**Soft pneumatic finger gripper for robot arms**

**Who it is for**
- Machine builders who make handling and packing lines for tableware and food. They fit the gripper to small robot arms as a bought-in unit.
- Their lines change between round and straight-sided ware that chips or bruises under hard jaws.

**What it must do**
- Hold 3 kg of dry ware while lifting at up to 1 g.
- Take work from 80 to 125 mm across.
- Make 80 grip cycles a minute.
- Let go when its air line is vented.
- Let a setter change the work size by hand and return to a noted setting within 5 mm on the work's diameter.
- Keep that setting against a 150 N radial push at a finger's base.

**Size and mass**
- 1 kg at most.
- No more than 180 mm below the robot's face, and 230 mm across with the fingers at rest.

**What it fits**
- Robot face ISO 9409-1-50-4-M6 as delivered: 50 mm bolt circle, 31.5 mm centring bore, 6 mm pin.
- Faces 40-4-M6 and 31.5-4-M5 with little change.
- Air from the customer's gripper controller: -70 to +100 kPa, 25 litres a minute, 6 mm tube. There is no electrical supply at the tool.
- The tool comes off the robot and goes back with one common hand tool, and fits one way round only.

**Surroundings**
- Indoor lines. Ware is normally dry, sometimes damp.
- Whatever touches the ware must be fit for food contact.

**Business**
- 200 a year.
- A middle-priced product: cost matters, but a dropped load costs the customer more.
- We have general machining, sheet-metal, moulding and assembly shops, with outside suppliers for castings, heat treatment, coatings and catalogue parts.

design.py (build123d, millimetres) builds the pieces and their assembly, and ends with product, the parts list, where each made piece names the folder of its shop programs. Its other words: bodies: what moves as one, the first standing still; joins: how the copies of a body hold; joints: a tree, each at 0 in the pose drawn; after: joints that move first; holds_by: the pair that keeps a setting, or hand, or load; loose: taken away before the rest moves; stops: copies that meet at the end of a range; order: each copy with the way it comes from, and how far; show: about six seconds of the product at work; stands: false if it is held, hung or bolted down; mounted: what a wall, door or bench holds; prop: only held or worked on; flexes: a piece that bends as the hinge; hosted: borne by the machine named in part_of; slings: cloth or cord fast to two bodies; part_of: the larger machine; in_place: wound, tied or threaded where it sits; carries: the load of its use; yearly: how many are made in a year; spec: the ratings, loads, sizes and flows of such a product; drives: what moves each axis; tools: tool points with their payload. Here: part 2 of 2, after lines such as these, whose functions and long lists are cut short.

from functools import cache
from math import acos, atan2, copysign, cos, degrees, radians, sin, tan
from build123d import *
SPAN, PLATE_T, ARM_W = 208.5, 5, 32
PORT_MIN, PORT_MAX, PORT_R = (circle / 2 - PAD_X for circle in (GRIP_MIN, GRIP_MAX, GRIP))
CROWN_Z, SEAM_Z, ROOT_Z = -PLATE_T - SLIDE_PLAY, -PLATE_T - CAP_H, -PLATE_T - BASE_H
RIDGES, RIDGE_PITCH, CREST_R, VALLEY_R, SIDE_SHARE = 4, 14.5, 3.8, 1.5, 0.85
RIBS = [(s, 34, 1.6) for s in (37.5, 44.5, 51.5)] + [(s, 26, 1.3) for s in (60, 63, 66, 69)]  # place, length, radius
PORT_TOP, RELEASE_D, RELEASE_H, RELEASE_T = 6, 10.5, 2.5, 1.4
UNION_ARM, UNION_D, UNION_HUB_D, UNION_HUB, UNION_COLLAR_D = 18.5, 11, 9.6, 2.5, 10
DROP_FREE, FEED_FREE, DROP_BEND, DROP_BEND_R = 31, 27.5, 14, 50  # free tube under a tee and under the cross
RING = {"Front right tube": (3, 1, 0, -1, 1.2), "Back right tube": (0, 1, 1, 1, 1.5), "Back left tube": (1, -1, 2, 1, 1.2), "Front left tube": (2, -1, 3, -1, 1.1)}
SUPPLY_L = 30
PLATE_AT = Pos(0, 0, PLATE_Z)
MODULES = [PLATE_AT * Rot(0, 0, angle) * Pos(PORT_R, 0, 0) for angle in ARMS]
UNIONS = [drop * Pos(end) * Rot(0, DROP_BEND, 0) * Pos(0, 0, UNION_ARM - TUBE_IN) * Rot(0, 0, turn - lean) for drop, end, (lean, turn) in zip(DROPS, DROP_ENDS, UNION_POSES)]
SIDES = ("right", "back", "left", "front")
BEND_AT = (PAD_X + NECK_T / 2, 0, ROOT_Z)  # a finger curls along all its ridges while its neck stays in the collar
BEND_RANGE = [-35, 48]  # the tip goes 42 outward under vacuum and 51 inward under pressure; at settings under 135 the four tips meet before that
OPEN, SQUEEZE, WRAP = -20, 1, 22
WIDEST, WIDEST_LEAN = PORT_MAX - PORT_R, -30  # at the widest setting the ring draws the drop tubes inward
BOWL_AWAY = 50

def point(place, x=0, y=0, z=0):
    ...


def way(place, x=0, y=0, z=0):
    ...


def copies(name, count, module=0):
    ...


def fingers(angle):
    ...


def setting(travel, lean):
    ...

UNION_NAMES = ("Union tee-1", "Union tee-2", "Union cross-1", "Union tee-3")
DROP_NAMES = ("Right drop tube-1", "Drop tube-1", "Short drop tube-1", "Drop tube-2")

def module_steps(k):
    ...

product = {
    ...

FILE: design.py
    "joints": [
        # A module is set by hand to the scale, with its one lock screw slack. At 0.5 N m the screw pinches the arm between block and clamp plate with 830 N, which holds 330 N at a friction of 0.2.
        # That bends the plate's tongue with 140 MPa and the block with 270, and the edges of their holes with 230 and 500; they yield at 500 and 900.
        *({"name": f"{side} slide", "type": "slide", "on": "frame", "moves": f"{side} module", "at": point(MODULES[k], z=-PLATE_T / 2), "axis": way(MODULES[k], 1),
           "range": [PORT_MIN - PORT_R, WIDEST], "after": {"bowl": BOWL_AWAY, f"{side} tube": DROP_BEND}, "holds_by": [f"Fastening block-{k + 1}", "Cross plate-1"]} for k, side in enumerate(SIDES)),
        *({"name": f"{side} finger", "type": "hinge", "on": f"{side} module", "moves": f"{side} bellows", "at": point(MODULES[k], *BEND_AT), "axis": way(MODULES[k], y=1),
           "range": BEND_RANGE, "after": {f"{side} slide": WIDEST, "bowl": BOWL_AWAY}, "flexes": f"Finger-{k + 1}"} for k, side in enumerate(SIDES)),
        # A drop tube bends every way along its length
        *({"name": f"{side} tube", "type": "hinge", "on": f"{side} module", "moves": f"{side} air line", "at": point(MODULES[k], z=PORT_TOP), "axis": way(MODULES[k], y=1),
           "range": [WIDEST_LEAN, DROP_BEND], "after": {f"{side} slide": WIDEST}, "flexes": DROP_NAMES[k]} for k, side in enumerate(SIDES)),
        {"name": "bowl", "type": "slide", "on": "frame", "moves": "bowl", "at": [0, 0, 0], "axis": [0, 0, -1], "range": [0, BOWL_AWAY], "loose": True, "after": fingers(OPEN)},
    ],
    "stops": [{"joint": f"{side} slide", "at": end - PORT_R, "between": [f"{name}-{k + 1}", "Cross plate-1"]} for k, side in enumerate(SIDES) for end, name in ((PORT_MIN, "Cap"), (PORT_MAX, "Clamp plate"))],
    "slings": [[f"{name}-1", f"{SIDES[ends[0]]} air line", f"{SIDES[ends[2]]} air line"] for name, ends in RING.items()],
    # Supply: one air line from the controller, -70 to +100 kPa at 25 l/min; supply tube, union cross, ring, drop tubes, ports, fingers.
    # Valve, relief and stop circuit are the controller's, and a second relief valve comes with the tool for the robot's arm; the tool has no wires, boards or sensors.
    # At 100 kPa a finger presses with over 0.9 N m about its root: 15 N on a straight wall, 13 N over a gap of 5, 22 N on round work that it wraps.
    "drives": [{"joint": f"{side} finger", "by": [f"Cap-{k + 1}", f"Finger-{k + 1}"], "rated": 0.9, "peak": 0.9, "speed": 220} for k, side in enumerate(SIDES)],
    "tools": [{"on": "Cross plate-1", "at": point(PLATE_AT, z=ROOT_Z - RIBS[2][0]), "payload_kg": 3}],
    # Foot, stud, boss, corner and clamp screws go in with medium-strength threadlocker
    # The side screw is undone at each tool change: its thread has a polyamide locking patch (DIN 267-28, running torque 1.5 N m at most), and its cone and shank food-grade grease
    "order": [
        {"group": "tool side", "steps": [
            {"put": ["Post-1"]},
            {"put": ["Stud-1"], "from": [0, 0, 1], "travel": 10},
            {"put": ["Stud screw-1"], "from": [0, 0, 1], "travel": 25},
            {"put": ["Cross plate-1"], "from": [0, 0, -1], "travel": 10},
            {"put": copies("Foot screw", 4), "from": [0, 0, -1], "travel": 15},
            *(module_steps(k) for k in range(4)),
            *({"put": [f"@{side} finger module"], "from": [0, 0, -1], "travel": 20} for side in SIDES),
            {"put": copies("Clamp plate", 4), "from": [0, 0, 1], "travel": 15},
            {"put": copies("Clamp screw", 16), "from": [0, 0, 1], "travel": 10},
            *({"put": [f"Fastening block-{k + 1}"], "from": way(MODULES[k], 1), "travel": 15} for k in range(4)),
            {"put": copies("Lock screw", 4), "from": [0, 0, 1], "travel": 15},
            {"put": DROP_NAMES, "from": [0, 0, 1], "travel": 15},
            *({"put": [UNION_NAMES[k]], "from": way(UNIONS[k], z=1), "travel": 15} for k in range(4)),
            *({"put": [f"{name}-1"], "in_place": "threaded"} for name in RING)]},
        {"put": ["Robot disc-1"]},
        {"put": ["Clocking pin-1"], "from": [0, 0, -1], "travel": 12},
        {"put": ["Centring boss-1"], "from": [0, 0, 1], "travel": 10},
        {"put": copies("Boss screw", 2), "from": [0, 0, 1], "travel": 10},
        {"put": copies("Spring washer", 4), "from": [0, 0, -1], "travel": 15},
        {"put": copies("Wrist screw", 4), "from": [0, 0, -1], "travel": 25},
        {"put": ["@tool side"], "from": [0, 0, -1], "travel": 30},
        {"put": ["Side screw-1"], "from": [1, 0, 0], "travel": 30},
        {"put": ["Supply tube-1"], "from": way(UNIONS[2], z=1), "travel": 15},
        {"put": ["Bowl-1"], "from": [0, 0, -1], "travel": 50},
    ],
    "show": [
        {"move": fingers(OPEN), "seconds": 0.6},
        {"move": fingers(SQUEEZE), "seconds": 0.6},
        {"move": fingers(0), "seconds": 0.3},
        {"move": setting(WIDEST, WIDEST_LEAN), "seconds": 1},
        {"move": fingers(WRAP), "seconds": 0.7},
        {"move": fingers(OPEN), "seconds": 0.8},
        {"move": fingers(WRAP), "seconds": 0.8},
        {"move": fingers(0), "seconds": 0.5},
        {"move": setting(0, 0), "seconds": 1},
    ],
    "spec": {
        "grams": 896,
        "mates": [["Robot disc-1", "PCD 50"]],
        "loads": [{"in": f"Finger-{k + 1}", "bar": 1} for k in range(4)],
        "flows": [{"of": "air", "bar": 1, "in": point(UNIONS[2], z=UNION_ARM + SUPPLY_L - 2), "out": point(module, z=ROOT_Z - (RIDGES - 0.5) * RIDGE_PITCH), "bore": 2} for module in MODULES],
    },
    "carries": [{"on": copies("Finger", 4), "newtons": 30}],
    "stands": False,
    "mounted": ["Robot disc-1"],
    "part_of": "robot arm",
}
